Hello,

We build 12 kV cubicles for distribution substations and need a fixed, three-pole vacuum circuit breaker for them: 1250 A, 50 Hz, breaking 25 kA. We expect to take 2,000 a year. It's a mid-priced product: cost matters, but not ahead of a sure trip.

It stands on our rails and is held by four M12 bolts from below, 390 mm apart across and 300 mm front to back. The busbars are fixed: 150 mm between phases, in two rows 240 and 515 mm above the rails. Their joint faces lie 379 mm behind the front bolts and take M16 bolts. Earth leads have M10 lugs. The space is 550 mm wide, 700 mm high and 550 mm deep with any hand gear stowed. Please stay under 100 kg.

Insulation must pass 75 kV impulse and 42 kV for a minute. IEC 62271-100 applies, indoors, up to 40 °C.

Control supply is 220 V, AC or DC. After closing, the breaker must be ready to close again within 15 s. With the supply dead, one person must still be able to close and open it, pulling no more than 250 N. It must trip at 70 % of control voltage, and also from two 5 A overcurrent circuits. A close command that stays on must not close it twice, and if it's closed onto a fault it must trip at once.

Our disconnector's linkage arrives at the top left, and its pin suits an 8 mm hole. The disconnector must not move while the breaker is closed, and the breaker must not close while the disconnector is being worked.

The operator stands in front, behind earthed metal, and must see whether the breaker is open or closed and whether it's ready. We need five make and five break contacts for signals. Fitters should be able to take the drive out forwards without touching the busbars.

Regards,
Switchgear purchasing

# The design

## What 25 kA does at a 150 mm pitch

The first peak is about 2.5 × 25 = 63 kA. Between phases it gives 2×10⁻⁷ × 63,000² × 0.87 / 0.15 = 4.6 kN/m, or 1.3 kN over the 275 mm between terminals. I take 1.5 kN at the upper terminal, 447 mm above the pole's foot: 670 N m. Screws 96 mm apart then see 7.0 kN a side, 3.5 kN for each M10.

For 75 kV I want about 125 mm of air. Terminal faces 54 mm wide leave 96 mm, so two barriers stand between the poles. Outside them, 275 − 150 − 27 = 98 mm remain to the edge of the space: if an earthed wall stands there, which the buyer has still to say, it needs a barrier too.

## Four choices that fix the layout

| Choice | Taken | Alternative, and why it loses |
|---|---|---|
| Pole insulation | interrupter cast in epoxy | bare 88 mm interrupters leave 150 − 88 = 62 mm of air |
| Place of the drive | in front of the poles | underneath: the pole reaches 172 mm below the lower busbar at 240, which leaves 68 mm; even lying flat, the drive needs over 150 |
| Closing energy | stretched spring | a magnetic actuator needs electrical energy to close, and the supply may be dead |
| End of charging | a gap in the wheel's teeth uncouples the motor | left in mesh, a motor pushing with its clutch's rated 63 N m puts 1.7 kN on the closing latch; the spring alone puts 0.17 kN there |

The case is an L: a box 165 mm deep for the drive, and a 68 mm high shelf under the poles. Its earthed back and shelf separate operator and high voltage up to 435 mm; an earthed front sheet covers what stands higher, and the gaps beside the case.

## Current path and contact force

The contacts open by 9 mm. The smallest copper section that carries the full current is the moving stem round its threaded bush: about 418 mm², so 3.0 A/mm². The flexible link has 96 × 0.1 × 46 = 442 mm², or 2.8 A/mm².

A die spring of 172 N/mm, compressed 12 mm, gives 2.06 kN as the contacts touch. A further 3.7 mm brings 2.7 kN and allows for wear.

## Where the closing spring's 71 J go

A 45 mm arm on the main shaft turns 40°. A lever of 139 to 72 mm lifts each pull rod by 12.7 mm: the 9 mm gap and the 3.7 mm.

- Closing spring: (0.65 + 1.73)/2 kN × 60 mm = 71 J.
- Contact springs: 3 × 2.38 kN × 3.7 mm = 26 J.
- Opening springs: 3 × 0.36 kN × 14 mm = 15 J.

That leaves 30 J for friction and speed. The springs' 41 J open the breaker without any supply. An oil buffer, used over 11.5 of its 12.5 mm, can take 38 J; I estimate that 28 J reach it.

## Holding 2.3 kN so that a small coil can free it

Closed, the springs put about 95 N m on the main shaft. The trip latch props a roller at 42 mm radius: 2.3 kN. Its load line passes 6.6 mm beside its pivot, so it wants to swing away, and only 2,300 × 6.6 / 78 = 195 N reach the half-shaft that holds its tail. I estimate that turning the half-shaft takes 12 N at the coil, which gives 25 N there, or 15.5 N at 70 % voltage.

## Charging by motor or by hand

Spur stages of 34/14 and 84/12 make 17 to 1. A 60 rpm motor turns the cam shaft through 188° in 8.9 s, and its 6 N m could become 102 N m, against a peak of about 38; the one-way clutch between them is rated for 9 × 7 = 63.

The hand lever folds into the cover. Through 52/20 and 12/84 it feels 38 × 0.37 = 14 N m. A hand whose line of pull passes 85 mm from the axis needs 166 N before friction. A ratchet keeps 15° of each stroke, so twelve strokes reach dead centre.

## Barring the wrong move

The disconnector's shaft pushes a rod down by 8.8 mm. A sleeve on the rod blocks the closing half-shaft. With the breaker closed, a catch lies under the rod and over the half-shaft's finger, so it bars both the disconnector and a second closing. A relay allows one closing for each command.

## Materials and processes at 2,000 a year

| Pieces | Material | Process, and what it asks |
|---|---|---|
| Case plates, pan, hood, ribs | S235 | laser and bend, welded; bearing seats bored afterwards |
| Front sheet | DC01 | laser and bend |
| Pole bodies, 6,000 a year | cast epoxy | pressure gelation; the core tapers and leaves downward |
| Interrupter envelopes; contacts | alumina; copper-chromium | fired and ground; sintered; then brazed |
| Stems; terminals | OFHC copper; ETP copper | turned; terminals silvered |
| Barriers | GPO-3 laminate | routed flat |
| Mechanism plates | S235 | laser; seats of shafts, bushes and dowels finished in one holding |
| Toggle links, 12,000 a year | S355 | blanked, reamed in a jig |
| Main shaft and its arms | S355 | turned, laser-cut or blanked, welded |
| Cam, wheel, ratchet, latches | 42CrMo4 | milled or hobbed, hardened |
| Solenoid yokes, 8,000 a year | DC01 | blanked and bent |
| Fascia, buttons, handle | PC-ABS V0 | injection moulding, with draft |

Bought: gear motor, oil buffer, bearings, one-way clutches, closing and contact springs, flexible links, switches, counter, rail and terminals.

## Order of assembly

1. Weld, bore and coat the case.
2. Fit buffer, pole levers and opening springs, then the main shaft from the front, its bearings from outside, and the links.
3. Braze the interrupters, cast the poles, add links and pull rods, and bolt the poles to the shelf.
4. Set the contact travel through holes in the floor.
5. Build the drive between its two plates, slide it in, bolt it, and pin cam roller and catch.
6. Add auxiliary switch, board, terminals, interlock and wiring, then barriers, cover and front sheet.

## Check against the brief

The model that follows still lacks the disconnector's bolt asked for below, and can't be released without it.

| Target | Verdict |
|---|---|
| 550 × 550 × 700 mm | met: 540 wide and 695 high over the front sheet, 490 deep with the lever stowed |
| Under 100 kg | met on paper: the pieces add up to an estimated 89 kg, of which the front sheet, mostly 0.20 m² of 2 mm steel, takes 3; weigh the first one |
| Rails, busbars, earth, linkage's pin | met: M12 nuts at 390 × 300 mm; M16 terminals at 150 mm pitch, 240 and 515 mm high, their faces 424 − 45 = 379 mm behind the front bolts; M10 earth threads; an 8 mm hole at the top left |
| 1250 A at 40 °C | to be tested; at an estimated 40 µΩ a pole, 3 × 1250² × 40 µΩ = 188 W |
| 25 kA, 75 kV, 42 kV, IEC 62271-100 | to be tested |
| Ready in 15 s | met: 8.9 s |
| Closing and opening by hand, 250 N | about 180 N with friction; to be tested |
| 220 V, AC or DC | a bridge rectifier each for trip, closing and motor circuits; to be tested on both |
| Trip at 70 % voltage | 15.5 N against 12 N on DC; rectified AC averages 0.9 of the voltage, which leaves about 15.5 × 0.9² = 12.6 N; to be tested, and the trip coil needs a stronger winding if that falls short |
| Two 5 A trip circuits | to be tested; the upper release meets the paddle near the start of its 15 mm stroke, where it pulls about 10 N and needs 0.45 N m / 80 mm = 5.6 N. The lower one needs 0.45 N m / 47 mm = 9.6 N, but meets the paddle with 8 mm left; there the trip coil, of the same size, is calculated to pull 20 N with fewer ampere-turns, 9,700 × 0.29 = 2,800 against 650 × 5 = 3,250. The load on the current transformers has still to be worked out |
| One closing per command | to be tested; it rests on the relay alone |
| Trip at once when closed onto a fault | to be tested; the cam must pass first, an estimated 30 ms after the contacts touch. A relay takes about one period, 20 ms, to see the fault, so the trip waits about 30 − 20 = 10 ms for the cam at most, and the trade lets a breaker finish closing before it trips. Whether the buyer's "at once" allows this is still to be asked; if not, a release must go between cam and main shaft |
| Disconnector interlock | missed as worded: with the breaker closed, the disconnector's shaft still turns about 7° of its 20° before the catch stops it, so the linkage needs that much free travel. The two locks overlap by only about 1 mm of rod travel, set with a feeler; to be tested on each breaker. Rather than rely on the linkage, a sprung bolt, let go as the main shaft leaves its open stop, must lock the disconnector's shaft at rest and up to 4° off it, where the sleeve doesn't bar closing yet; the catch can then be thinner, for more overlap. Still to be worked out are the bolt's place, what holds it back while the breaker is open, and whether it drops before the contacts touch |
| Operator behind earthed metal | met: the case ends at 435 mm, but the upper terminals stand at 515 mm, and beside the case a hand could pass through (550 − 434) / 2 = 58 mm on each side. So a removable sheet closes the front of the space there, to within 5 mm of its edges and 10 mm of the case, where a 12 mm test finger can't pass. Four screws hold it, and their toothed washers earth it through the paint; it may come off only with the busbars dead |
| Indicators | met: behind two windows of 33 × 22.5 mm, one flag shows a ring for open or a bar for closed, the other an arrow up once the spring is charged |
| Five make, five break | met: six and six |
| Drive out forwards | met, but slow: front sheet, cover, interlock rod, flag and counter links, motor and microswitch leads, soldered coil leads and the pins of cam roller and catch come off first. Put in from behind the back wall, two of its screws would be in front of the middle pole, out of a fitter's reach; so they go in from the front, one above the other, into nuts on the wall, and their 8 mm key passes through the 17 mm between the coils |
| Mid price | not costed |

A trip during the closing stroke has to wait for the cam, which drives the main shaft directly, with no release between them. The wait has to be timed on the first breaker. The latch's landing load, an estimated 5 kN, also needs measuring.

design.py (build123d, millimetres) builds the pieces and their assembly, and ends with product, the parts list, where each made piece names the folder of its shop programs. Its other words: bodies: what moves as one, the first standing still; joins: how the copies of a body hold; joints: a tree, each at 0 in the pose drawn; after: joints that move first; stops: copies that meet at the end of a range; loops: pins that close a linkage; couples: gears, screws, belts and cables; followers: pushed along until they touch; springs: their two ends; order: each copy with the way it comes from, and how far; show: about six seconds of the product at work; stands: false if it is held, hung or bolted down; mounted: what a wall, door or bench holds; yearly: how many are made in a year; spec: the ratings, loads, sizes and flows of such a product; turn: leaves its place by turning; drives: what moves each axis; tools: tool points with their payload; harnesses: wires and cables with their ends, holds and runs, cut to length; fills: oil, gas, sand, potting or vacuum in a vessel, not drawn. Part 1 of 7:

FILE: design.py
"""Fixed 12 kV, 1250 A, 25 kA vacuum circuit breaker, open and with its spring discharged.

All shafts lie along x. A place in the mechanism is a pair (y, z); angles run from +y toward +z.
Flat pieces are built on XY, which at() lays on (y, z); turned pieces are built about Z.
"""
import math

from build123d import *


UP = (Align.CENTER, Align.CENTER, Align.MIN)
DOWN = (Align.CENTER, Align.CENTER, Align.MAX)
O = (0, 0)
RIGHT, LEFT, REAR, FRONT, ABOVE, BELOW = (1, 0, 0), (-1, 0, 0), (0, 1, 0), (0, -1, 0), (0, 0, 1), (0, 0, -1)
BOTH = (-1, 1)


def sin(angle):
    return math.sin(math.radians(angle))


def cos(angle):
    return math.cos(math.radians(angle))


def radial(centre, radius, angle):
    return centre[0] + radius * cos(angle), centre[1] + radius * sin(angle)


def rel(point, origin):
    return point[0] - origin[0], point[1] - origin[1]


def heading(start, end):
    return math.degrees(math.atan2(end[1] - start[1], end[0] - start[0]))


def swung(point, centre, angle):
    return radial(centre, math.dist(centre, point), heading(centre, point) + angle)


def rocked(pin, moved, pivot, joint):
    """The angle by which a link from pin to joint turns the lever on pivot, when pin goes to moved."""
    link, arm, span = math.dist(pin, joint), math.dist(pivot, joint), math.dist(pivot, moved)
    corner = math.degrees(math.acos((arm**2 + span**2 - link**2) / (2 * arm * span)))
    return min(((heading(pivot, moved) + s * corner - heading(pivot, joint) + 180) % 360 - 180 for s in BOTH), key=abs)


# ---------------------------------------------------------------- fits
RUN, PRESS, END_PLAY = 0.05, 0.03, 0.2  # off a running shaft, on a pressed one, and beside a hub
BEARING_FLOAT, BUSH_FLOAT, CASE_FLOAT = 0.25, 0.4, 1  # at each end of a shaft between the mechanism's plates, and of a rod across the welded case
CLEAR = {3: 3.4, 4: 4.5, 5: 5.5, 6: 6.6, 8: 9, 10: 11, 12: 13.5}
PITCH = {3: 0.5, 4: 0.7, 5: 0.8, 6: 1, 8: 1.25, 10: 1.5, 12: 1.75, 16: 2}  # ISO 261, coarse
FINE_PITCH = 1.5
E_CLIP = {3.2: (7, 0.6), 4: (9, 0.7), 7: (14, 0.9), 9: (18.5, 1.1)}  # DIN 6799, by groove: outside, thickness
CIRCLIP_GROOVE, CIRCLIP_SLOT, CIRCLIP_T = 19, 1.3, 1.2  # DIN 471 20
BORE_CLIP_GROOVE, BORE_CLIP_SLOT, BORE_CLIP_T = 44.5, 1.85, 1.75  # DIN 472 42
BEARING_BORE, BEARING_D, BEARING_W = 20, 42, 12  # 6004
JOURNAL_D, SEAT_D, SLEEVE_PRESS = BEARING_BORE + 0.01, BEARING_D + 0.025, 0.03  # k5 and H7, also once the sleeve is pressed in: only the inner rings are tight
BUSH_L, BUSH_RUN = 15, 0.03
RELIEF_W, RELIEF_DEPTH, MILLED_R = 1.3, 0.3, 3.5  # beside a ground shoulder, and in a milled corner
DRAFT = 1

# ---------------------------------------------------------------- case
CASE_W, CASE_H, CASE_D = 430, 435, 390
BOX_D, KNEE_Z, SHELF_Y, SHELF_Z = 165, 215, 212, 68
SHEET, BRACKET_T = 2.5, 3
WALL_X = CASE_W / 2 - SHEET
LIP_H, TOP_LIP_GAP, LOW_LIP_GAP = 20, 256, 148
HOOD_LINE = [(CASE_D, SHELF_Z), (SHELF_Y, SHELF_Z), (BOX_D, KNEE_Z), (BOX_D, CASE_H), (0, CASE_H), (0, CASE_H - LIP_H)]
PAN_LINE = [(0, LIP_H), (0, 0), (CASE_D, 0), (CASE_D, SHELF_Z - SHEET)]
SLOPE = heading((BOX_D, KNEE_Z), (SHELF_Y, SHELF_Z))
REAR_WINDOW, REAR_WINDOW_Z = (88, 22), 34
MOUNT_HOLES, MOUNT_D, MOUNT_M = [(s * 195, y) for s in BOTH for y in (45, 345)], 14, 12  # bolted from below into weld nuts
LIFT_HOLE, LIFT_D = (137, 403), 36
EARTH_BOSSES, EARTH_M = [(282, 52), (352, 52)], 10
EARTH_SCREW = (38, 376)
SPARE_HOLES = [(86, 364), (136, 245), (136, 185), (85, 63)]
LEFT_SPARE_HOLES = [(21, 245), (30, 181), (21, 183), (108, 158), (30, 131), (30, 78.5), (30, 63.5)]
RIGHT_SPARE_HOLES = [(14, 379), (106, 287), (38, 199)]
CABLE_HOLE, CABLE_HOLE_D = (45, 44.5), 12
LEFT_PORT, PORT_D = (30, 304), 22  # the board's tray shuts it from inside
RIB_X, RIB_FRONT = 25, 150
PAD_T, FOOT_T, FOOT_Y = 10, 4, (10, 78)
FOOT_TOP = SHEET + PAD_T + FOOT_T
FOOT_SCREWS = [(s * 32, y) for s in BOTH for y in (22, 66)]
TOP_SCREWS = [(s * 29, 18) for s in BOTH]
GROMMET_AT, GROMMET_HOLE = (130, 135), 35

# ---------------------------------------------------------------- poles; heights are above the floor
POLE_PITCH, POLE_Y = 150, 310
POLE_XS = (-POLE_PITCH, 0, POLE_PITCH)
LOWER_Z, TERMINAL_SPAN = 240, 275
UPPER_Z = LOWER_Z + TERMINAL_SPAN
COLUMN_R, SHOULDER_Z, POLE_TOP = 60, 509, 554
DOME_R, DOME_H = 44, 55
NECK_R, NECK_END_R, NECK_L, NECK_SEAM, BLEND_R = 38, 35.5, 111, 94, 8
BASE_W, BASE_FRONT, BASE_REAR, BASE_TOP = 128, -69, 93, 114
POLE_FOOT_W, POLE_FOOT_L, POLE_FOOT_H = 30, 26, 3.5
BULGE_W, BULGE_REAR, BULGE_R, BULGE_TOP = 104, 80, 35, 232
SHED_ZS, BASE_SHED_ZS = [128 + 14 * k for k in range(5)], (90, 105)
SHED_OUT, SHED_ROOT, SHED_TIP = 11, 10, 4
POLE_BOLTS, POLE_M = [(s * 48, y) for s in BOTH for y in (-56, 60)], 10
POLE_BAR_W, POLE_BAR_T, POLE_BAR_NOTCH, POLE_BAR_YS = 30, 8, (10, 4), [POLE_Y + v for _, v in POLE_BOLTS[:2]]
POLE_BAR_Z = SHELF_Z - SHEET - POLE_BAR_T
INSERT_D, INSERT_WAIST, INSERT_L, INSERT_THREAD, INSERT_BOSS_R = 18, 15, 28, 20, 12.5
TERMINAL_FACE, TERMINAL_D, TERMINAL_HEAD_D, TERMINAL_HEAD_L = 114, 36, 54, 12
TERMINAL_M, TERMINAL_THREAD = 16, 32  # the busbar's bolt
UPPER_START, UPPER_FLAT, STEM_SCREW_SEAT, LOWER_START, LOWER_FLAT = -21, 12, 10, 46, 10
ROOM_R, POCKET_W, POCKET_REAR, LINK_SCREW_Y = 51, 48, 70, 57
SKIRT_T, SKIRT_GAP, SKIRT_LIP, SKIRT_ROOT = 3.5, 5, 77, 107  # the skirt that hangs inside the pole's base and lengthens the creepage to earth
GAP = 9  # between the open contacts
BOTTLE_Z, CAP_H, CAP_T, CAP_HOLE, CAP_R = 296, 12, 1, 34, 42
CERAMIC_D, CERAMIC_BORE, CERAMIC_L, CUSHION_T, CUSHION_LIP = 88, 78, 150, 2.5, 3
CERAMIC_Z = BOTTLE_Z + CAP_H
BOTTLE_TOP = CERAMIC_Z + CERAMIC_L + CAP_H
CONTACT_D, CONTACT_T, CONTACT_Z, CONTACT_DISH, CONTACT_SPIGOT = 54, 8, 398, 1, (18, 3)
STEM_D, STEM_Z, STEM_M, STEM_HEAD_D = 28, 272, 12, 38
STEM_KEY_W, STEM_KEY_R, STEM_KEY_L = 6, 11, 52  # the keyway in the moving stem: width, floor and length
STEM_CONE_L, STEM_CONE_ANGLE, STEM_SHANK_D = 9, 60, STEM_D - 0.1  # the moving stem's seat in its link: 700 mm2, 1.8 A/mm2
STEM_END = STEM_Z - STEM_CONE_L
STEM_BUSH_D, STEM_BUSH_L, STUD_THREAD, LINK_THREAD = 15, 26, 20, 20
CLAMP_D, CLAMP_T, CLAMP_LUG_X, CLAMP_LUG_R, CLAMP_HOLE_D = 40, 3, 40, 5, 4
CONE_WASHERS = {10: (23, 10.5, 2.5), 12: (29, 13, 3)}  # DIN 6796
STEM_WASHER_H = CONE_WASHERS[STEM_M][2] + 0.4  # tightened to 35 N m, 14.6 kN, it is still dished, and follows the copper as it settles
SHIELD_D, SHIELD_L, SHIELD_Z, SHIELD_T, SHIELD_R = 72, 84, 345, 1, 4
SHIELD_RIB, SHIELD_PLAY, SHIELD_STEP, SHIELD_CONE = 8, 0.4, 2, 3  # the rib in the envelope, and the step that lies on its cone of 1 in 3
END_SHIELD_Z, CONTACT_SLOT, CONTACT_SLOT_R = BOTTLE_TOP - 5, 3, 16
BELLOWS_D, BELLOWS_BORE, BELLOWS_L = 48, 36, 52
BELLOWS_Z = BOTTLE_Z + CAP_T
GUIDE_WAIST_Z, GUIDE_FLANGE_R, GUIDE_FLANGE_T, GUIDE_EAR_R, GUIDE_EAR_W = 9.5, 22, 3, 49.5, 10
FOILS, FOIL_T, FOIL_W = 96, 0.1, 46  # the flexible link: 442 mm2, 2.8 A/mm2
FLEX_T, FLEX_DROP = FOILS * FOIL_T, STEM_Z - LOWER_Z + LOWER_FLAT
FLEX_R, FLEX_RETURN, FLEX_LANDS = 10, 17, (21, 11.5)  # its middle line: the bends, how far it doubles back, and its ends past the screws
CLAMP_Z = STEM_Z - FLEX_T - CLAMP_T
STUD_Z = CLAMP_Z - STEM_WASHER_H
STUD_COLLAR, STUD_TIP, STUD_ROOT_D, STUD_WAIST, STUD_NECK = 6, STEM_END - STUD_Z + STUD_THREAD, 22, 14, 4
CUP_Z, CUP_D, CUP_WAIST, CUP_BORE, CUP_M, CUP_CAP_L, CUP_THREAD, CUP_RELIEF = 74, 42, 39, 32, 36, 10, 11, 33.7
WIPE_SPRING_L, PLUNGER_HEAD, PLUNGER_D = 64, 6, 16  # 76 free: 2.06 kN as the contacts meet
CUP_HEX, CUP_HEX_L = 46, 6  # the pull rod is tightened into its stem by this hexagon
ROD_CORE_R, ROD_COAT_T, ROD_SHED_R, CUP_SHED_ZS, CORE_SHED_ZS = 17, 6, 36, (22, 40, 58, 76), (104, 118)
PLUNGER_Z = CUP_Z + CUP_CAP_L
PLUNGER_NECK, PLUNGER_END, PLUNGER_M, PLUNGER_HEX, PLUNGER_HEX_L = -38, -71, 10, 7, 7
CUP_DEPTH = CUP_CAP_L + PLUNGER_HEAD + WIPE_SPRING_L
TRUNNION_D, TRUNNION_FLAT, TRUNNION_FLAT_L, SETTING_HOLE_D = 20, 6, 22, 28

# ---------------------------------------------------------------- barriers
BARRIER_X, BARRIER_T, BARRIER_TOP, BARRIER_REAR = POLE_PITCH / 2, 5, 631, 470
BARRIER_SEATS = [((BOX_D, 399), 0), (radial((BOX_D, KNEE_Z), 27, SLOPE), SLOPE + 90)]  # on the back wall, and its lean
ANGLE_REACH, ANGLE_W, ANGLE_FOOT, ANGLE_SCREWS = 24, 32, 24, [(s * 9, 16) for s in BOTH]
BRACE_Z, BRACE_T, BRACE_FRONT, BRACE_SCREW_YS = 377, 15, 395, (410, 436)

# ---------------------------------------------------------------- main shaft and pole levers
MAIN, MAIN_D, MAIN_TURN, MAIN_OVER = (143, 117), 35, 40, 1.8
MAIN_BEARING_X, MAIN_END_X, MAIN_SOCKET, SLEEVE_D, BOSS_T = 194, 209.5, (10, 16), 50, 15
ARM_HUB_R, ARM_R, ARM_ANGLE = 24, 45, 190
ARM_PIN = radial(MAIN, ARM_R, ARM_ANGLE)
PIN_D, PLATE_T = 12, 5
LINK_X, CHEEK_X = 6.5, 11.75  # inner faces of the links, and of the arms and lever plates
CHEEK_OUT = CHEEK_X + PLATE_T
PIVOT, LEVER_PIN, ROD_PIN = (238, 35), (100, 55), (POLE_Y, 28.5)
LEVER_BELLY = (0, -4.5), 21.5  # about the pivot; deep for the blow that parts the contacts
PIVOT_HOLE_D, PIN_HOLE, PIN_HOLE_D = 18, (309, 41.5), 21
LEVER_HUB_L, PIVOT_CLIP_X = 2 * (RIB_X - END_PLAY), POLE_PITCH + RIB_X + SHEET + CASE_FLOAT
TRUNNION_CLIP_X = CHEEK_OUT + END_PLAY
OPEN_SEAT, OPEN_FOOT_Z, OPEN_SPRING_D, OPEN_WIRE = (160, 62), 8, 22, 3.2
SPIGOT_D, SPIGOT_L = 14.5, 6
BUFFER_X, BUFFER_R, BUFFER_ANGLE, BUFFER_ROLLER_R, BUFFER_ROLLER_W = 81, 37, 9, 10, 17
BUFFER_PIN = radial(MAIN, BUFFER_R, -BUFFER_ANGLE)  # the roller meets the buffer as far above the shaft's level, and so pushes it straight down
BUFFER_Y, BUFFER_TOP, BUFFER_USED = MAIN[0] + BUFFER_R, BUFFER_PIN[1] - BUFFER_ROLLER_R, 11.5  # the stop stands 1 before the end of the buffer's stroke: 38 J, for 28 J of opening
BUFFER_D, BUFFER_L, BUFFER_ROD_L, BUFFER_THREAD, BUFFER_NUT_H = 20, 79, 22.5, 40, 6
STAND_D, STAND_FOOT_D, STAND_FOOT_H, STAND_SOCKET_D, STAND_SOCKET_H, WEB_H, WEB_T = 30, 44, 34, 36, 28, 26, 6
BUFFER_LAND = 12, 8  # the flat under each buffer arm, before and behind its pin
LATCH_ARM_T, LATCH_CHEEK_T, HEAVY_ARM_T, LIGHT_ARM_T = 6, 4, 8, 6


def lever_turn(main):
    return rocked(ARM_PIN, swung(ARM_PIN, MAIN, main), PIVOT, LEVER_PIN)


def rod_lift(main):
    return swung(ROD_PIN, PIVOT, lever_turn(main))[1] - ROD_PIN[1]


# ---------------------------------------------------------------- mechanism frame
MECH_X = 50  # inner faces of its two plates
MECH_OUT, BUSH_FACE_X = MECH_X + PLATE_T, MECH_X - 1 - BUSH_FLOAT
MECH_FRONT, MECH_REAR, MECH_LOW, MECH_TOP = 5, 148, 6, CASE_H - SHEET - 1
TOP_BAR, TOP_BAR_SIZE = (18, CASE_H - SHEET - 10), (20, 20)
BACK_BAR_T, BACK_BAR_H, BACK_BAR_THREAD = 20, 40, 18
BACK_BAR = (BOX_D - SHEET - BACK_BAR_T / 2, 342)
BACK_BAR_SCREWS = [(BACK_BAR[0] - 1, BACK_BAR[1] + s * 11) for s in BOTH]
BACK_SCREW_ZS = [BACK_BAR[1] + s * 10 for s in BOTH]  # one above the other, so that their key passes between the coils
TIE_BAR, TIE_BAR_D, BAR_THREAD = (15, 93), 20, 10
TIE_BAR_NECK = 8  # clears a microswitch nut
COIL_SHELF_Z, COIL_SHELF_FRONT, COIL_SHELF_W, COIL_PLATE_T = 321, 10, 84, 2
COIL_BASE_Z = COIL_SHELF_Z + COIL_PLATE_T
LUG_Y, LUG_Z, LUG_W = COIL_SHELF_FRONT - 2 * BRACKET_T, 310, 20
FOOT_SIDE_SCREWS, SHELF_SIDE_SCREWS = [(22, 32), (66, 32)], [(20, 305), (52, 305)]

# ---------------------------------------------------------------- charging drive
CAM = (66, 150)
CHARGED = 188  # turn of the cam shaft from discharged to latched
# the main shaft's turn for each degree of the cam's, at turns of the cam: fast through the gap (0.6 m/s), slow against the contact springs, and gently down onto the latch
CAM_SLOPES = [(191, 0), (217, 1), (243, 0.25), (291, 0.25), (305, 0), (307, 0), (313, -0.07), (339.5, -0.07)]
CAM_ROLLER_R, CAM_SLACK = 20, 1.2
NEEDLE_D, NEEDLE_BORE, NEEDLE_W = 21, 15, 12  # HK 1512 on an inner ring
CUP_PRESS = 0.02  # N6, round a drawn cup
NEEDLE_SEAT_D = NEEDLE_D - CUP_PRESS
HEX, END_HEX, DISC_T, SPACER_L, SPACER_D = 22, 17, 12, 16, 30
WHEEL_X, RATCHET_X = -DISC_T * 1.5 - SPACER_L, DISC_T / 2 + SPACER_L
HOUSING_D, HOUSING_SPIGOT, HOUSING_L = 52, 47, 14
MODULE, WHEEL_TEETH, LAY_TEETH, GEAR_TEETH, PINION_TEETH, SHIFT, BACKLASH = 1.5, 84, 12, 34, 14, 0.3, 0.12
LAY_ANGLE, PINION_ANGLE, LAY_TEETH_X, LAY_TEETH_W = 120, 82, WHEEL_X - 1, 26
LAY_TOPPED = 0.15  # off the lay shaft's teeth, which leaves their tips 0.8 wide
WHEEL_GAP, WHEEL_GAP_D = radial(O, 69, -16.5 * 360 / WHEEL_TEETH), 25  # four teeth, which would face the lay shaft when the spring is charged
# the lead pawl stands in for the third of them; its places are about the cam shaft, with its tooth on +u
LEAD_ANGLE, LEAD_PIVOT, LEAD_DIP, LEAD_T = -17 * 360 / WHEEL_TEETH, radial(O, 51, -24), 10, 5
LEAD_TIP, LEAD_ROOT, LEAD_SOLE = (MODULE * (WHEEL_TEETH / 2 + 1 - SHIFT), 0.6), (56, 3.3), 52
LEAD_HUB_R, LEAD_PIN_D, LEAD_SEAT_D, LEAD_PRESS, LEAD_FLOOR_T = 5, 6, 5, 0.015, 4.5
LEAD_WALL = swung((LEAD_SOLE, LEAD_ROOT[1]), LEAD_PIVOT, LEAD_DIP)[0]
LEAD_SPRING, LEAD_WELL_D, LEAD_WELL = (4, 0.5), 4.2, 38
LEAD_MIDDLE = LEAD_FLOOR_T + END_PLAY + LEAD_T / 2
LEAD_AXIS = radial(CAM, math.dist(O, LEAD_PIVOT), LEAD_ANGLE + heading(O, LEAD_PIVOT))
LAY = radial(CAM, MODULE * (WHEEL_TEETH + LAY_TEETH) / 2, LAY_ANGLE)
PINION = radial(LAY, MODULE * (GEAR_TEETH + PINION_TEETH) / 2, PINION_ANGLE)
GEAR_X, GEAR_W, CLUTCH_D, CLUTCH_SEAT_D = -56.5, 10, 32, PIN_D + 0.02  # GEAR_X: their faces toward the plate
MOTOR_OFFSET, MOTOR_SIZE, GEARBOX_L, MOTOR_L, MOTOR_SHAFT_D = 16, 60, 45, 138, 10
KEY_W, KEYWAY_R = 3, 6.4  # DIN 6885 A 3 x 3 x 8
MOTOR = (PINION[0], PINION[1] + MOTOR_OFFSET)
MOTOR_SCREWS = [radial(MOTOR, 35, 45 + 90 * k) for k in range(4)]
CRANK_X, CRANK_T, CRANK_R, EYE_PIN_D = -89, 10, 30, 14
CRANK_PIN = radial(CAM, CRANK_R, 90)
ANCHOR, ANCHOR_D = (CAM[0], 405), 20
CLOSE_SPRING_X, CLOSE_SPRING_D, CLOSE_WIRE, CLOSE_PITCH, CLOSE_COILS = -115, 50, 7, 9, 20.5  # close-wound, 17 coils work: 0.65 to 1.73 kN, 71 J
CLOSE_COIL_R = (CLOSE_SPRING_D - CLOSE_WIRE) / 2
CLOSE_START = (ANCHOR[1] - CRANK_PIN[1] - CLOSE_COILS * CLOSE_PITCH) / 2  # from a pin to the end of the wire
EYE_D, EYE_PLATE_R, EYE_HOLES, EYE_HOLE_D, EYE_RIM = 22, 16, 4, 7.5, 3
EYE_FACES = CLOSE_SPRING_X - BUSH_L / 2 - END_PLAY, CLOSE_SPRING_X + BUSH_L / 2 + END_PLAY
RATCHET_R, RATCHET_ROOT, RATCHET_PITCH, RATCHET_FILLET = 30, 25.5, 15, 1.6
HOLD_TOOTH = 285  # the tooth that the pawl stands behind
PAWL_X, PAWL_T = RATCHET_X + 0.5, 10
PAWL_FACES = PAWL_X - END_PLAY, PAWL_X + PAWL_T + END_PLAY
HAND_MODULE, SECTOR_TEETH, HAND_TEETH, SECTOR_SPAN = 2, 52, 20, (9, 18)  # the lever's sector, with its first and last tooth, and its pinion
HAND_RATIO = SECTOR_TEETH / HAND_TEETH * LAY_TEETH / WHEEL_TEETH  # the cam shaft's turn for each degree of the sector's
HAND_X, HAND_HUB_D, HAND_CLUTCH_D, HAND_CLUTCH_L, HAND_SEAT_D = -GEAR_X, 28, 18, 26, PIN_D - 0.01  # HFL 1226
HAND_CLIP_X = HAND_X + HAND_CLUTCH_L + END_PLAY
LEVER_STOP_R, LEVER_STOP_ANGLE, LEVER_STOP_D, LEVER_SWING = 38, 88, 12, 65
LEVER_FREE = 18  # so far the lever folds out unloaded, and can then be gripped
SECTOR_SWING = LEVER_SWING - LEVER_FREE
LEVER_STOP = radial(CAM, LEVER_STOP_R, LEVER_STOP_ANGLE)
HANDLE_X, HANDLE_W, HANDLE_R, HANDLE_TOP, HANDLE_DEPTH, HANDLE_WALL = 74, 20, 83, 275.5, 18, 3
HANDLE_BEND, HANDLE_TOE = 50, 254
HANDLE_SCREWS, HANDLE_FILLET, HANDLE_RIB_T, HANDLE_RIB_PITCH = [(-6, 195), (-6, 250)], 1, 1.8, 6.5
LEVER_ARM_T, LEVER_BOSS_X, LEVER_BOSS_D, LEVER_FLANGE_D = 6, MECH_X + HOUSING_L + 0.5, 30, 42
LEVER_ARM_X = HANDLE_X - LEVER_ARM_T / 2
SECTOR_X = LEVER_ARM_X - LEVER_ARM_T - 2 * END_PLAY
HAND_TEETH_X = SECTOR_X + (LEVER_ARM_T - GEAR_W) / 2
CAM_CLIP_X = LEVER_BOSS_X + BUSH_L + END_PLAY

# ---------------------------------------------------------------- latches and releases
LATCH_PIVOT, LATCH_T, LATCH_HORN, LATCH_BUFFER_D, LATCH_BUFFER_L = (112, 228), 6, 26, 14, 15
PROP_LEAN, PROP_HOLE_D, PROP_HOLES = 3.5, 13, [(-2, -36), (-3, -55), (-7, -73)]
ROLLER_R, ROLLER_W, ROLLER_PIN_D, ROLLER_SEAT_D = 8, 8, 10, 8
LATCH_BORE, LATCH_COLLAR_D, LATCH_SEAT_D = 14, 18, 12
TRIP_LATCH_X = 35.5
CLOSE_LATCH_X = -TRIP_LATCH_X - LATCH_T
LATCH_COLLAR_XS = TRIP_LATCH_X + LATCH_T + END_PLAY, MECH_X - END_PLAY
TRIP_ROLLER_D, TRIP_NEEDLE_D, TRIP_SEAT_D, TRIP_JOURNAL_D = 20, 14, 9, ROLLER_PIN_D - 0.005  # HK 1012, straight on its hardened pin
TRIP_ROLLER_X, TRIP_HEAD_D, TRIP_CLIP = 38, 12, 7
LATCH_ARM_X, LATCH_CHEEK_X = TRIP_ROLLER_X - NEEDLE_W / 2 - END_PLAY - LATCH_ARM_T, TRIP_ROLLER_X + NEEDLE_W / 2 + END_PLAY
TRIP_ROLLER_R = 42
TRIP_ROLLER = radial(MAIN, TRIP_ROLLER_R, 135)
STOP_ROLLER = radial(CAM, 38, 95 - CHARGED)
TRIP_SWING, CLOSE_SWING = 6.5, 8
TRIP_SHAFT, CLOSE_SHAFT = (88, 303), (132, 303)
HALF_D, HALF_JOURNAL, HALF_PUSH, HALF_TURN, HALF_DIP, TRIP_HELD, TAIL_GAP, TAIL_PLAY = 16, 10, 10, 12, 12.5, 7.6, 0.3, 0.8
PADDLE_W, PADDLE_T, PADDLE_FLAT, END_FLAT, PADDLE_HOOK = 18, 2.5, 6, 3.5, 61
TRIP_PADDLE_T, FINGER_T, FINGER_L, FINGER_W = 1.5, 2.5, 20, 22
FORK_BACK, FORK_TIP, FORK_TOP = 15, 28, 43  # the blocking finger's upper leg: behind, before and above its half-shaft
CATCH_X, CATCH_SWING, CATCH_PIVOT_D = BUFFER_X - PLATE_T / 2, 5, 10
CATCH_PIN = radial(MAIN, 36, 90)  # it holds the catch off while the breaker is open
BUTTON_X, COIL_Y, COIL_W, COIL_H, COIL_L, COIL_STROKE = 24.5, 15, 32, 36, 56, 8
COIL_Z, COIL_PIN_R = COIL_BASE_Z + COIL_H / 2, 2
YOKE_SCREWS = [(9, 15), (-9, 34)]  # off the middle, so that their tips pass the winding
COIL_SCREWS = [(s * BUTTON_X + u, COIL_Y + v) for s in BOTH for u, v in YOKE_SCREWS]
YOKE_T, YOKE_R, ARMATURE_D, COIL_FLANGE_D, COIL_FLANGE_T = 3, 2, 13, 16, 1
CORE_D, CORE_MOUTH, CONE_TIP, CONE_TIP_D, CONE_ANGLE = 14, 33, 38, 6.4, 60  # from the frame's front
CORE_NOSE_L, CORE_SPIGOT, CORE_HEAD, CORE_BORE = 10, 10, 12, 2 * COIL_PIN_R + 0.2
CONE_SLOPE = sin(CONE_ANGLE / 2) / cos(CONE_ANGLE / 2)
BOBBIN_D, BOBBIN_BARREL, BOBBIN_CHEEK, BOBBIN_FILLET, BOBBIN_L = 28.4, 16.3, 3, 0.5, COIL_L - 2 * YOKE_T - 2 * END_PLAY
WRAP_T, WRAP_LAP, TAG_LUG_W, TAG_LUG_R = 0.3, 1.8, 12, 22  # the tape round a winding, and the lug that carries its tags clear of the yoke
TAG_D, TAG_L, TAG_SEAT, TAG_PITCH, TAG_Z = 1.25, 9, 3.5, 7, (BOBBIN_L - BOBBIN_CHEEK) / 2
TAG_FEET, TAG_JOINT = [(s * TAG_PITCH / 2, TAG_SEAT - TAG_LUG_R, TAG_Z) for s in BOTH], TAG_LUG_R + 3
PLUNGER_SPRING, SPRING_BORE, SPRING_FLOOR, PIN_SEAT_D, PIN_SEAT_L, COIL_CLIP = (5.4, 0.5, 30), 5.7, 40, 3, 6, 3.2
SPRING_START = SPRING_FLOOR - PLUNGER_SPRING[2]
COIL_WINDING, RELEASE_WINDING = (9700, 0.14, 0.29), (650, 0.6, 5)  # turns, wire, amps
CONTROL_VOLTS = 220
RELEASE_PLATE_T, RELEASE_ZS, RELEASE_STROKE, RELEASE_PROUD = 10, (350, 383), 15, 13
RELEASE_X = MECH_OUT + RELEASE_PLATE_T + COIL_H / 2


def pin_end(shaft, z, face=END_FLAT + TRIP_PADDLE_T):
    """The y that a coil's pin at height z reaches when it has turned a half-shaft to just short of its stop."""
    return shaft[0] + ((z - shaft[1]) * sin(HALF_PUSH) - face - COIL_PIN_R) / cos(HALF_PUSH) + COIL_PIN_R


RELEASES = [(COIL_Y + pin_end(TRIP_SHAFT, z) - pin_end(TRIP_SHAFT, RELEASE_ZS[1]), z) for z in RELEASE_ZS]
SOLENOID_FRONTS = [*((s * BUTTON_X, COIL_Y, COIL_Z) for s in BOTH), *((RELEASE_X, *place) for place in RELEASES)]
RELEASE_SCREWS = [(y + v, z - u) for y, z in RELEASES for u, v in YOKE_SCREWS]

# ---------------------------------------------------------------- flags, counter and switches
STRIP_T, STRIP_PLAY, STRIP_PIN_D, FLAG_POST_L, FLAG_POST_THREAD = 2, 0.15, 6, 13, 6
STRIP_STEP, STRIP_THREAD, STRIP_HOLE = STRIP_T + STRIP_PLAY, 5, 4.2
ROCKER_POST_L = FLAG_POST_L + STRIP_STEP
FLAG_X = -MECH_OUT - ROCKER_POST_L  # left face of both flags' arms
SIGNAL_ARM_X = FLAG_X + 2 * STRIP_STEP
COUNTER_LINK_X = SIGNAL_ARM_X + LIGHT_ARM_T + STRIP_PLAY
FLAG_W, WINDOW_X, MARK_DEPTH = 43.5, -90, 0.3
POSITION_FLAG, POSITION_R, POSITION_STEP = (32, 336.5), 42, 34
SPRING_FLAG, SPRING_FLAG_R = (45, 270), 52
POSITION_PINS = radial(MAIN, 26, 160), radial(POSITION_FLAG, 30, 32)
ROCKER, ROCKER_NOSE_R, ROCKER_SWING = (92, 124), 2, 10
SIGNAL_CAM_R, SIGNAL_NOTCH_R = 19, 14.5
ROCKER_X, ROCKER_PIN, ROCKER_KNEES = FLAG_X - STRIP_STEP, (58, 229), ((34, 124), (94, 168))
COUNTER_AXIS, COUNTER_TOP, COUNTER_SCREW_Z = (4, 166), 177, 184
COUNTER_PINS = radial(MAIN, 26, 235), radial(COUNTER_AXIS, 24, 248)
COUNTER_BRACKET_Y, COUNTER_BRACKET_SCREWS = 1, [(14, 187), (25, 187)]
SWITCH_AT, SWITCH_T, SWITCH_SPACER_T, SWITCH_PRESSED = (36, 93), 10.3, 6, 1.7
SWITCH_BAR_D, SWITCH_HEAD_L, SWITCH_ROLLER_D, SWITCH_ROLLER_L = 6, 7, 18, 22
SWITCH_XS = [-MECH_OUT - SWITCH_SPACER_T - k * SWITCH_T for k in range(3)]
SWITCH_SCREWS = [(SWITCH_AT[0] + s * 11.1, SWITCH_AT[1] + s * 5.15) for s in BOTH]  # V3 size
SWITCH_HOLE_D = 5  # in the plate: the switches are set by 1 either way
SWITCH_PLUNGER = (6.3, 10.75)
SWITCH_TOP = (SWITCH_AT[0] - SWITCH_PLUNGER[0], SWITCH_AT[1] + SWITCH_PLUNGER[1] - SWITCH_PRESSED)
SWITCH_BAR = radial(SWITCH_TOP, SWITCH_ROLLER_D / 2, 90)
SWITCH_CLIP_X = ROCKER_X - SWITCH_ROLLER_L - 2 * END_PLAY
AUX, AUX_L, AUX_ARM_X = (38, 303), 83, 108
AUX_HOLES = [(AUX[0] + a * 15, AUX[1] + b * 23.5) for a, b in ((-1, 1), (1, -1), (1, 1), (-1, -1))]
AUX_PINS = radial(MAIN, 45, 150), radial(AUX, 22, 58)
BOARD_AT, BOARD_SIZE, BOARD_T, BOARD_LIFT = (65.5, 287.5), (95, 191), 1.6, 7
BOARD_SCREWS = [(38, 376), (38, 199), (106, 287)]
BOARD_SOCKETS = [(26, 58 * k) for k in (1, 0, -1)]  # on the board
BOARD_BRIDGES = [(-27, v) for v in (64, 26, -62)]

# ---------------------------------------------------------------- return springs
POST_D, POST_SEAT_D, POST_THREAD, SHORT_POST, LONG_POST, HOOK_R = 5, 4, 4.5, 17, 29, 3
RETURN_SPRING, PADDLE_SPRING, LATCH_SPRING, LEVER_SPRING = (7, 0.7, 45), (7, 0.7, 45), (10, 1.4, 52), (10, 1.2, 59)  # outside, wire, fitted length
HOOK_PINS = {2: (1, 0.8, 2), 4: (2.4, 1.4, 3)}  # DIN 1469, by diameter: its neck, the neck's width and distance from the end
PAWL_NECK, CATCH_NECK, ROCKER_NECK, LATCH_NECK, PADDLE_WEB = 4, 5.5, 2, 3, 2.6  # how far a hook stands from its piece's face, or from the paddle's hole
CATCH_HORN, HOLD_HORN = radial(LATCH_PIVOT, 22, 180), radial(TIE_BAR, 16, -90)
LATCH_HOOK, ROCKER_HOOK = radial(LATCH_PIVOT, LATCH_HORN, 0), radial(ROCKER, 12, 0)
LEVER_POST = radial(CAM, 26, 55)


def paddle_web(shaft, thick):
    return shaft[0] - PADDLE_FLAT - thick / 2, shaft[1] + PADDLE_HOOK + PADDLE_WEB


PULLS = {  # the spring's plane, the middle and the diameter of what it hooks on, the way to its post, and its size
    "closing catch": (CATCH_X - CATCH_NECK, CATCH_HORN, HOOK_PINS[2][0], 90, RETURN_SPRING),
    "holding pawl": (PAWL_X + PAWL_T + PAWL_NECK, HOLD_HORN, HOOK_PINS[2][0], 0, RETURN_SPRING),
    "closing shaft": (-BUTTON_X, paddle_web(CLOSE_SHAFT, PADDLE_T), PADDLE_T + 0.8, 180, PADDLE_SPRING),
    "trip shaft": (BUTTON_X, swung(paddle_web(TRIP_SHAFT, TRIP_PADDLE_T), TRIP_SHAFT, -TRIP_HELD), TRIP_PADDLE_T + 0.8, 180 - TRIP_HELD, PADDLE_SPRING),
    "rocker": (ROCKER_X + STRIP_T + ROCKER_NECK, ROCKER_HOOK, HOOK_PINS[2][0], -90, RETURN_SPRING),
    "closing latch": (CLOSE_LATCH_X + LATCH_T + LATCH_NECK, LATCH_HOOK, HOOK_PINS[4][0], 90, LATCH_SPRING),
    "trip latch": (TRIP_LATCH_X - LATCH_NECK, swung(LATCH_HOOK, LATCH_PIVOT, -TRIP_SWING), HOOK_PINS[4][0], 90, LATCH_SPRING),
    "charging lever": (LEVER_ARM_X + LEVER_ARM_T + 5.5, LEVER_POST, POST_D, 3, LEVER_SPRING),
}
POSTS = {name: radial(pin, length - wire - (d + POST_D) / 2, way) for name, (_, pin, d, way, (_, wire, length)) in PULLS.items()}
LEFT_POSTS = [POSTS[name] for name in ("closing shaft", "closing latch", "rocker")]
RIGHT_POSTS = [POSTS[name] for name in ("trip shaft", "trip latch", "holding pawl", "charging lever", "closing catch")]

# ---------------------------------------------------------------- coil springs: working coils, free length
OPENING_WINDING = 7.5, 64  # 210 N open, 510 N closed
RETURN_WINDING, LATCH_WINDING, LEVER_WINDING, BUTTON_WINDING, LOCK_WINDING = (22, 28), (14, 38.5), (24, 46.5), (5, 23), (16, 52)
PADDLE_WINDING = 18, 33.5  # on the trip paddle 1.7 N locked and 6.2 N turned, which resets it in 5 ms; tripping takes 12 N at the coil, which gives 25 N there, and 15.5 N at 70 % of its voltage
CLOSING_PADDLE_WINDING = 36, 38.5
PLUNGER_WINDING = 22, 34  # 1 N at rest
LEAD_WINDING = 12, 17.5  # 3.7 N at rest

# ---------------------------------------------------------------- interlock and terminal strip
LOCK, LOCK_D, LOCK_ENDS, LOCK_TURN = (141, 476), 10, (-263.5, 218.5), 20
LOCK_BRACKET_X, LOCK_BRACKET_T, LOCK_BRACKET_R = 210, 2.5, 15  # outer faces
LOCK_SCREW_X, LOCK_SCREW_YS = 197, (LOCK[0] - 9, LOCK[0] + 9)
LOCK_SCREWS = [(s * LOCK_SCREW_X, y) for s in BOTH for y in LOCK_SCREW_YS]
SPLIT_PIN_X = LOCK_BRACKET_X + 1.8
TAB_ANGLE, TAB_W, TAB_T, TAB_FLAT = 163, 16, 4, 4
END_TAB_X, END_TAB_LEAD, END_TAB_KNEE, END_TAB_BEND, END_TAB_TIP, ROD_TAB_L = -252.5, 9, 34, 22, 21, 41
LOCK_ROD_X, LOCK_ROD_Y, LOCK_ROD_D, LOCK_ROD_TOP, LOCK_ROD_THREAD = 81, 114, 5, 511, 38
NUT_AF, NUT_H = 8, 4.7  # M5


def under_tab(turn):
    """The height of the nut that the interlock's tab bears on."""
    lean = 180 - TAB_ANGLE - turn
    return LOCK[1] + min(((LOCK[0] - LOCK_ROD_Y + s * NUT_AF / 2) * sin(lean) + TAB_FLAT) / cos(lean) for s in BOTH)


LOCK_NUT_Z = under_tab(0)
LOCK_TRAVEL = LOCK_NUT_Z - under_tab(LOCK_TURN)
LOCK_ROD_LOW = CLOSE_SHAFT[1] + END_FLAT + FINGER_T + LOCK_TRAVEL
ROD_GUIDE, ROD_GUIDE_D = (LOCK_ROD_Y, 335), 12
ROD_CLIP_Z = ROD_GUIDE[1] - ROD_GUIDE_D / 2  # the rod rests against its guide, in the plate that also carries catch and half-shaft
BLOCK_D, BLOCK_L, TONGUE_GAP = 14, 10, 3  # the rod's sleeve bars closing from 1.8 down, and the catch gets under the rod until it is 3 down
BLOCK_Z = CLOSE_SHAFT[1] + swung((-FORK_TIP, FORK_TOP), O, -HALF_TURN)[1] + END_PLAY
RAIL_X, RAIL_Y, RAIL_L, RAIL_H, RAIL_T = -10.5, 89, 338, 15, 1.5  # IEC 60715 hat rail 35 x 15
RAIL_SCREWS = [(RAIL_X + 150 * k, RAIL_Y) for k in (-1, 0, 1)]
WAYS, WAY_PITCH, END_PLATE_T, END_STOP_W = 50, 6.3, 2, 9
STRIP_START = RAIL_X + 0.5 - (WAYS * WAY_PITCH + END_PLATE_T) / 2
STRIP_END = STRIP_START + WAYS * WAY_PITCH

# ---------------------------------------------------------------- control wiring: each tie mount's foot, the way it faces, the way its bundle runs
MOUNT_H, TRUNK_Z, BACK_Y = 5, 397, BOX_D - SHEET
TIE_MOUNTS = [*(((x, BACK_Y, TRUNK_Z), FRONT, RIGHT) for x in (45, -55, -115)), ((170, BACK_Y, 315), FRONT, ABOVE),
              ((-WALL_X, 50, 160), RIGHT, ABOVE), ((-WALL_X, 50, 100), RIGHT, ABOVE), ((-130, 24, SHEET), ABOVE, RIGHT)]
AUX_DECKS, AUX_PITCH, AUX_END, AUX_TAB = 8, 7.5, 11.5, (8, 31)
WIRE_ENTRY = (RAIL_Y + 20.5, CASE_H + RAIL_H + 11)

# ---------------------------------------------------------------- front cover; places are (x, z)
PANEL_T, COVER_LOW, COVER_TOP, FASCIA_DEPTH, FASCIA_WALL = 1.5, 21, 427, 18.5, 2.5
COVER_SKIRT, COVER_FLANGE = 8, 45
COVER_SCREWS = [(s * 196.5, 11.5) for s in BOTH]
FASCIA_RIM = 2  # thinner than the face, so that the corner doesn't sink
FASCIA_SCREWS = [(s * 175, z) for s in BOTH for z in (55, 224, 393)]
RECESS_W, RECESS_LOW, RECESS_TOP, RECESS_DEPTH = 248, 36, 375, 3
BAND_TOP, BAND_W, COLUMN_W, FIELD_W, OUTER_LINE_X, LABEL_TOP = 411.5, 352, 40, 84.5, 106, 153
WINDOWS = [(336.5, 33, 22.5, 35.5), (258, 33, 22.5, 35.5), (168.5, 26, 12, 25)]  # z, width, height, height of its field
BUTTON_Z, BUTTON_W, BUTTON_H, BUTTON_DEPTH, BUTTON_TRAVEL, BUTTON_WALL = 336.5, 27.8, 32.4, 9, 8.5, 2
BUTTON_Y = RECESS_DEPTH - FASCIA_DEPTH - PANEL_T - 1
BUTTON_FLOOR_Y = BUTTON_Y + BUTTON_DEPTH + BUTTON_TRAVEL
BUTTON_END_Y = BUTTON_FLOOR_Y + BUTTON_WALL
BUTTON_GUIDE_D, BUTTON_GUIDE_BORE, BUTTON_GUIDE_L = 9.6, 6.5, 8.8  # the sleeve that keeps a button from cocking
PLUNGER_Y = BUTTON_END_Y + 3.7 + BUTTON_TRAVEL - COIL_STROKE  # behind the button's washer and screw head

SOLENOIDS = {  # from the frame's front: the plunger's face, the pin's tip; the stroke
    **{name: (PLUNGER_Y - COIL_Y, pin_end(shaft, COIL_Z, PADDLE_FLAT + thick) - COIL_STROKE - COIL_Y, COIL_STROKE)
       for name, shaft, thick in (("closing", CLOSE_SHAFT, PADDLE_T), ("trip", TRIP_SHAFT, TRIP_PADDLE_T))},
    "release": (-RELEASE_PROUD, pin_end(TRIP_SHAFT, RELEASE_ZS[1]) - RELEASE_STROKE - COIL_Y, RELEASE_STROKE),
}
SLOT_W, SLOT_LOW, SLOT_TOP, SLOT_OPEN_LOW = 27, 56, 296.5, 66

# ---------------------------------------------------------------- front sheet: it closes the front of the space above and beside the case, to within 5 of its edges
FRONT_T, FRONT_Y, FRONT_FOLD, FRONT_HALF, FRONT_LOW, FRONT_TOP = 2, 10, 15, 270, 5, 695
FRONT_OPEN_HALF, FRONT_OPEN_TOP = CASE_W / 2 + 4, CASE_H + 9  # clears the cover and the heads of the top screws
SHEET_LUG, FRONT_SCREW_X = (12, 16, 32), CASE_W / 2 + 25
SHEET_LUGS = [(FRONT_Y + FRONT_T + SHEET_LUG[0] / 2, z) for z in (45, 420)]
FRONT_SCREWS = [(s * FRONT_SCREW_X, z) for s in BOTH for _, z in SHEET_LUGS]


# ================================================================ sketches and features that many pieces share
def outline(*corners):
    """A face through corners (u, v) or (u, v, radius)."""
    spans = []
    for before, here, after in zip(corners[-1:] + corners[:-1], corners, corners[1:] + corners[:1]):
        point, radius = Vector(here[:2]), here[2] if len(here) > 2 else 0
        if not radius:
            spans.append((point,))
            continue
        back, ahead = (Vector(before[:2]) - point).normalized(), (Vector(after[:2]) - point).normalized()
        half = math.acos(back.dot(ahead)) / 2
        leg, rise = radius / math.tan(half), radius / math.sin(half) - radius
        spans.append((point + back * leg, point + (back + ahead).normalized() * rise, point + ahead * leg))
    edges = []
    for span, following in zip(spans, spans[1:] + spans[:1]):
        if len(span) == 3:
            edges.append(Edge.make_three_point_arc(*span))
        if (following[0] - span[-1]).length > 1e-6:
            edges.append(Edge.make_line(span[-1], following[0]))
    return upward(edges)


def upward(edges):
    face = Face(Wire(edges))
    return face if face.normal_at().Z > 0 else -face


def contour(*corners):
    """Half the section of a turned piece, corners (radius, height)."""
    return Plane.XZ * outline(*corners)


def steps(start, *lengths, bore=0, lead=0.5):
    """Half the section of a stepped shaft from height start: (diameter, up to height), with chamfered ends."""
    corners, low = [], start
    for d, high in lengths:
        corners += [(d / 2, low), (d / 2, high)]
        low = high
    (r0, z0), (r1, z1) = corners[0], corners[-1]
    if lead:
        corners = [(r0 - lead, z0), (r0, z0 + lead), *corners[1:-1], (r1, z1 - lead), (r1 - lead, z1)]
    return contour((bore / 2, z0), *corners, (bore / 2, z1))


def belt(*circles):
    """The face inside a belt laid anticlockwise round circles (centre, radius)."""
    pairs = list(zip(circles, circles[1:] + circles[:1]))
    normals = [heading(a, b) - math.degrees(math.acos((ra - rb) / math.dist(a, b))) for (a, ra), (b, rb) in pairs]
    edges = []
    for ((a, ra), (b, rb)), arrive, leave in zip(pairs, normals[-1:] + normals[:-1], normals):
        middle = arrive + (leave - arrive) % 360 / 2
        edges += [Edge.make_three_point_arc(*(radial(a, ra, t) for t in (arrive, middle, leave))), Edge.make_line(radial(a, ra, leave), radial(b, rb, leave))]
    return upward(edges)


def beside(line, distance):
    """The corners of a line's parallel on its left, each with the angle by which the line turns there."""
    ways = [heading(a, b) for a, b in zip(line, line[1:])]
    corners = []
    for point, arrive, leave in zip(line, ways[:1] + ways, ways + ways[-1:]):
        turn = (leave - arrive + 180) % 360 - 180
        corners.append((radial(point, distance / cos(turn / 2), arrive + turn / 2 + 90), turn))
    return corners


def folded(line, thickness, radius=None):
    """The edge of a bent sheet that lies on the left of a line; the inside radius is one thickness unless given."""
    inside = radius or thickness
    far = beside(line, thickness)
    near_side = [(*point, turn and inside + thickness * (turn > 0)) for point, (_, turn) in zip(line, far)]
    far_side = [(*point, turn and inside + thickness * (turn < 0)) for point, turn in far]
    return outline(*near_side, *far_side[::-1])


def window(u0, v0, u1, v1, radius=0):
    return outline((u0, v0, radius), (u1, v0, radius), (u1, v1, radius), (u0, v1, radius))


def hexagon(across_flats):
    return outline(*(radial(O, across_flats / 2 / cos(30), 30 + 60 * k) for k in range(6)))


def teeth(count, shift, module=MODULE, topped=0):
    """An involute gear of 20 degrees, with a tooth on +u."""
    pitch = module * count / 2
    base, root, tip = pitch * cos(20), pitch + module * (shift - 1.25), pitch + module * (shift + 1) - topped

    def involute(radius):
        angle = math.acos(min(base / radius, 1))
        return math.tan(angle) - angle

    thickness = module * (math.pi / 2 + 2 * shift * sin(20) / cos(20)) - BACKLASH / 2
    low = max(base, root)
    flank = [(r, math.degrees(thickness / 2 / pitch + involute(pitch) - involute(r))) for r in (low, (low + tip) / 2, tip)]
    edges, step = [], 360 / count
    for k in range(count):
        rising, falling = ([radial(O, r, k * step + s * half) for r, half in flank] for s in BOTH)
        feet = [radial(O, root, k * step + a) for a in (-flank[0][1], flank[0][1], step - flank[0][1])]
        edges += [Edge.make_three_point_arc(*rising), Edge.make_line(rising[-1], falling[-1]), Edge.make_three_point_arc(*falling), Edge.make_line(*feet[1:])]
        if low > root:
            edges += [Edge.make_line(feet[0], rising[0]), Edge.make_line(falling[0], feet[1])]
    return upward(edges)


def facing(point, way):
    """A place whose z points the given way."""
    return Plane(origin=point, x_dir=REAR if abs(way[0]) > 0.9 else RIGHT, z_dir=way).location


def at(x, place=O, turn=0):
    """A place on the plane x whose z points along +x."""
    return facing((x, *place), RIGHT) * Rot(0, 0, turn)


def left_of(x, place=O):
    """The same, with its z along -x."""
    return facing((x, *place), LEFT)


def outward(x, *places):
    """Places on the planes -x and +x, with their z away from the middle."""
    return [facing((s * x, *place), (s, 0, 0)) for s in BOTH for place in places]


def inward(x, *places):
    return [facing((s * x, *place), (-s, 0, 0)) for s in BOTH for place in places]


def on_flat(shaft, x, distance, angle=0):
    """A place on the flat of a shaft, with its z away from the shaft."""
    return shaft * Rot(0, 0, angle) * at(distance, (0, x))


def in_poles(z, way=ABOVE, y=0):
    return [facing((x, POLE_Y + y, z), way) for x in POLE_XS]


def hooked(x, pin, d, way, size):
    """The place of a spring whose hook lies round a pin of diameter d."""
    return Plane(origin=(x, *radial(pin, -(d + size[1]) / 2, way)), x_dir=(0, *radial(O, 1, way + 90)), z_dir=(0, *radial(O, 1, way))).location


def pulling(*names):
    return [hooked(*PULLS[name]) for name in names]


def holes(d, *places):
    """Holes right through the piece, along z."""
    with Locations(*places):
        Hole(d / 2)


def drill(d, depth, way, *mouths):
    """Holes of a depth, from their mouths along a way."""
    with Locations(*(facing(mouth, way) for mouth in mouths)):
        Cylinder(d / 2, depth, align=UP, mode=Mode.SUBTRACT)


def core_size(m, pitch=None):
    return round(m - (pitch or PITCH[m]) + 0.01, 1)


def blind_thread(m, depth, way, *mouths):
    """Tapped holes, drilled three pitches deeper than their thread."""
    drill(core_size(m), depth + 3 * PITCH[m], way, *mouths)
    drill(m, depth, way, *mouths)


def cut(face, depth, both=False, taper=0):
    extrude(face, depth, both=both, taper=taper, mode=Mode.SUBTRACT)


def groove(d, start, width, outside=25):
    revolve(Plane.XZ * window(d / 2, start, outside / 2, start + width), mode=Mode.SUBTRACT)


def relief(d, shoulder, way):
    """The grinding wheel's run-out on a round that lies on the side way of its shoulder."""
    groove(round(d) - 2 * RELIEF_DEPTH, shoulder, way * RELIEF_W)


def at_height(piece, z):
    """The edges that lie level at a height."""
    return piece.edges().filter_by_position(Axis.Z, z - 0.01, z + 0.01)


def inside_corners(sketch):
    """The sharp corners of an outline that a cutter has to round."""
    face = sketch.face()
    return [corner for corner in face.outer_wire().vertices() if sum(face.is_inside(Vector(corner) + radial(O, 0.05, a)) for a in range(1, 360, 3)) > 61]


def clip_groove(size, face, way):
    """The groove for an E-clip that stands against a face, on the side way."""
    groove(size, face, way * (E_CLIP[size][1] + 0.05))


def flat(distance, angle, start, end):
    """A flat on a shaft along z, facing the angle."""
    cut(Pos(0, 0, start) * Rot(0, 0, angle) * window(distance, -20, 20, 20), end - start)


def tube(outside, bore, length):
    with BuildPart() as piece:
        Cylinder(outside / 2, length, align=UP)
        holes(bore, O)
    return piece.part


def coil_spring(outside, wire, length):
    return tube(outside, outside - 2 * wire, length)


def pull_spring(outside, wire, length):
    r = (outside - wire) / 2
    with BuildPart() as hook:
        section = Pos(r, 0, r) * Face(Wire.make_circle(0.48 * wire))
        revolve(section, Axis((0, 0, r), REAR), 180)
        extrude(section, r + wire / 2)
    with BuildPart() as piece:
        add(Pos(0, 0, 2 * r) * coil_spring(outside, wire, length - 4 * r))
        add([hook.part, hook.part.mirror(Plane.XY.offset(length / 2))])
        Cylinder(outside, length, align=UP, mode=Mode.INTERSECT)
    return piece.part


# ================================================================ case
def side_plate(bores):
    inside = [point for point, _ in beside(HOOD_LINE, SHEET)]
    with BuildPart() as plate:
        extrude(outline((SHEET, SHEET, SHEET), (CASE_D - SHEET, SHEET, SHEET), (CASE_D - SHEET, SHELF_Z - SHEET), (*inside[1], 2 * SHEET),
                        (*inside[2], 2 * SHEET), (*inside[3], SHEET), (*inside[4], SHEET)), SHEET)
        holes(SLEEVE_D, MAIN)
        holes(LIFT_D, LIFT_HOLE)
        holes(PIVOT_HOLE_D, PIVOT)  # the pivot rod goes in here
        holes(PIN_HOLE_D, PIN_HOLE)  # the trunnions are greased through here
        holes(14, *EARTH_BOSSES)
        holes(6, *SPARE_HOLES)
        for d, places in bores:
            holes(d, *places)
    return plate.part


def make_left_side_plate():
    return side_plate([(5, LEFT_SPARE_HOLES), (CABLE_HOLE_D, [CABLE_HOLE]), (PORT_D, [LEFT_PORT]), (4, BOARD_SCREWS)])


def make_right_side_plate():
    return side_plate([(5, [*RIGHT_SPARE_HOLES, EARTH_SCREW]), (CLEAR[4], AUX_HOLES), (PORT_D, [AUX])])
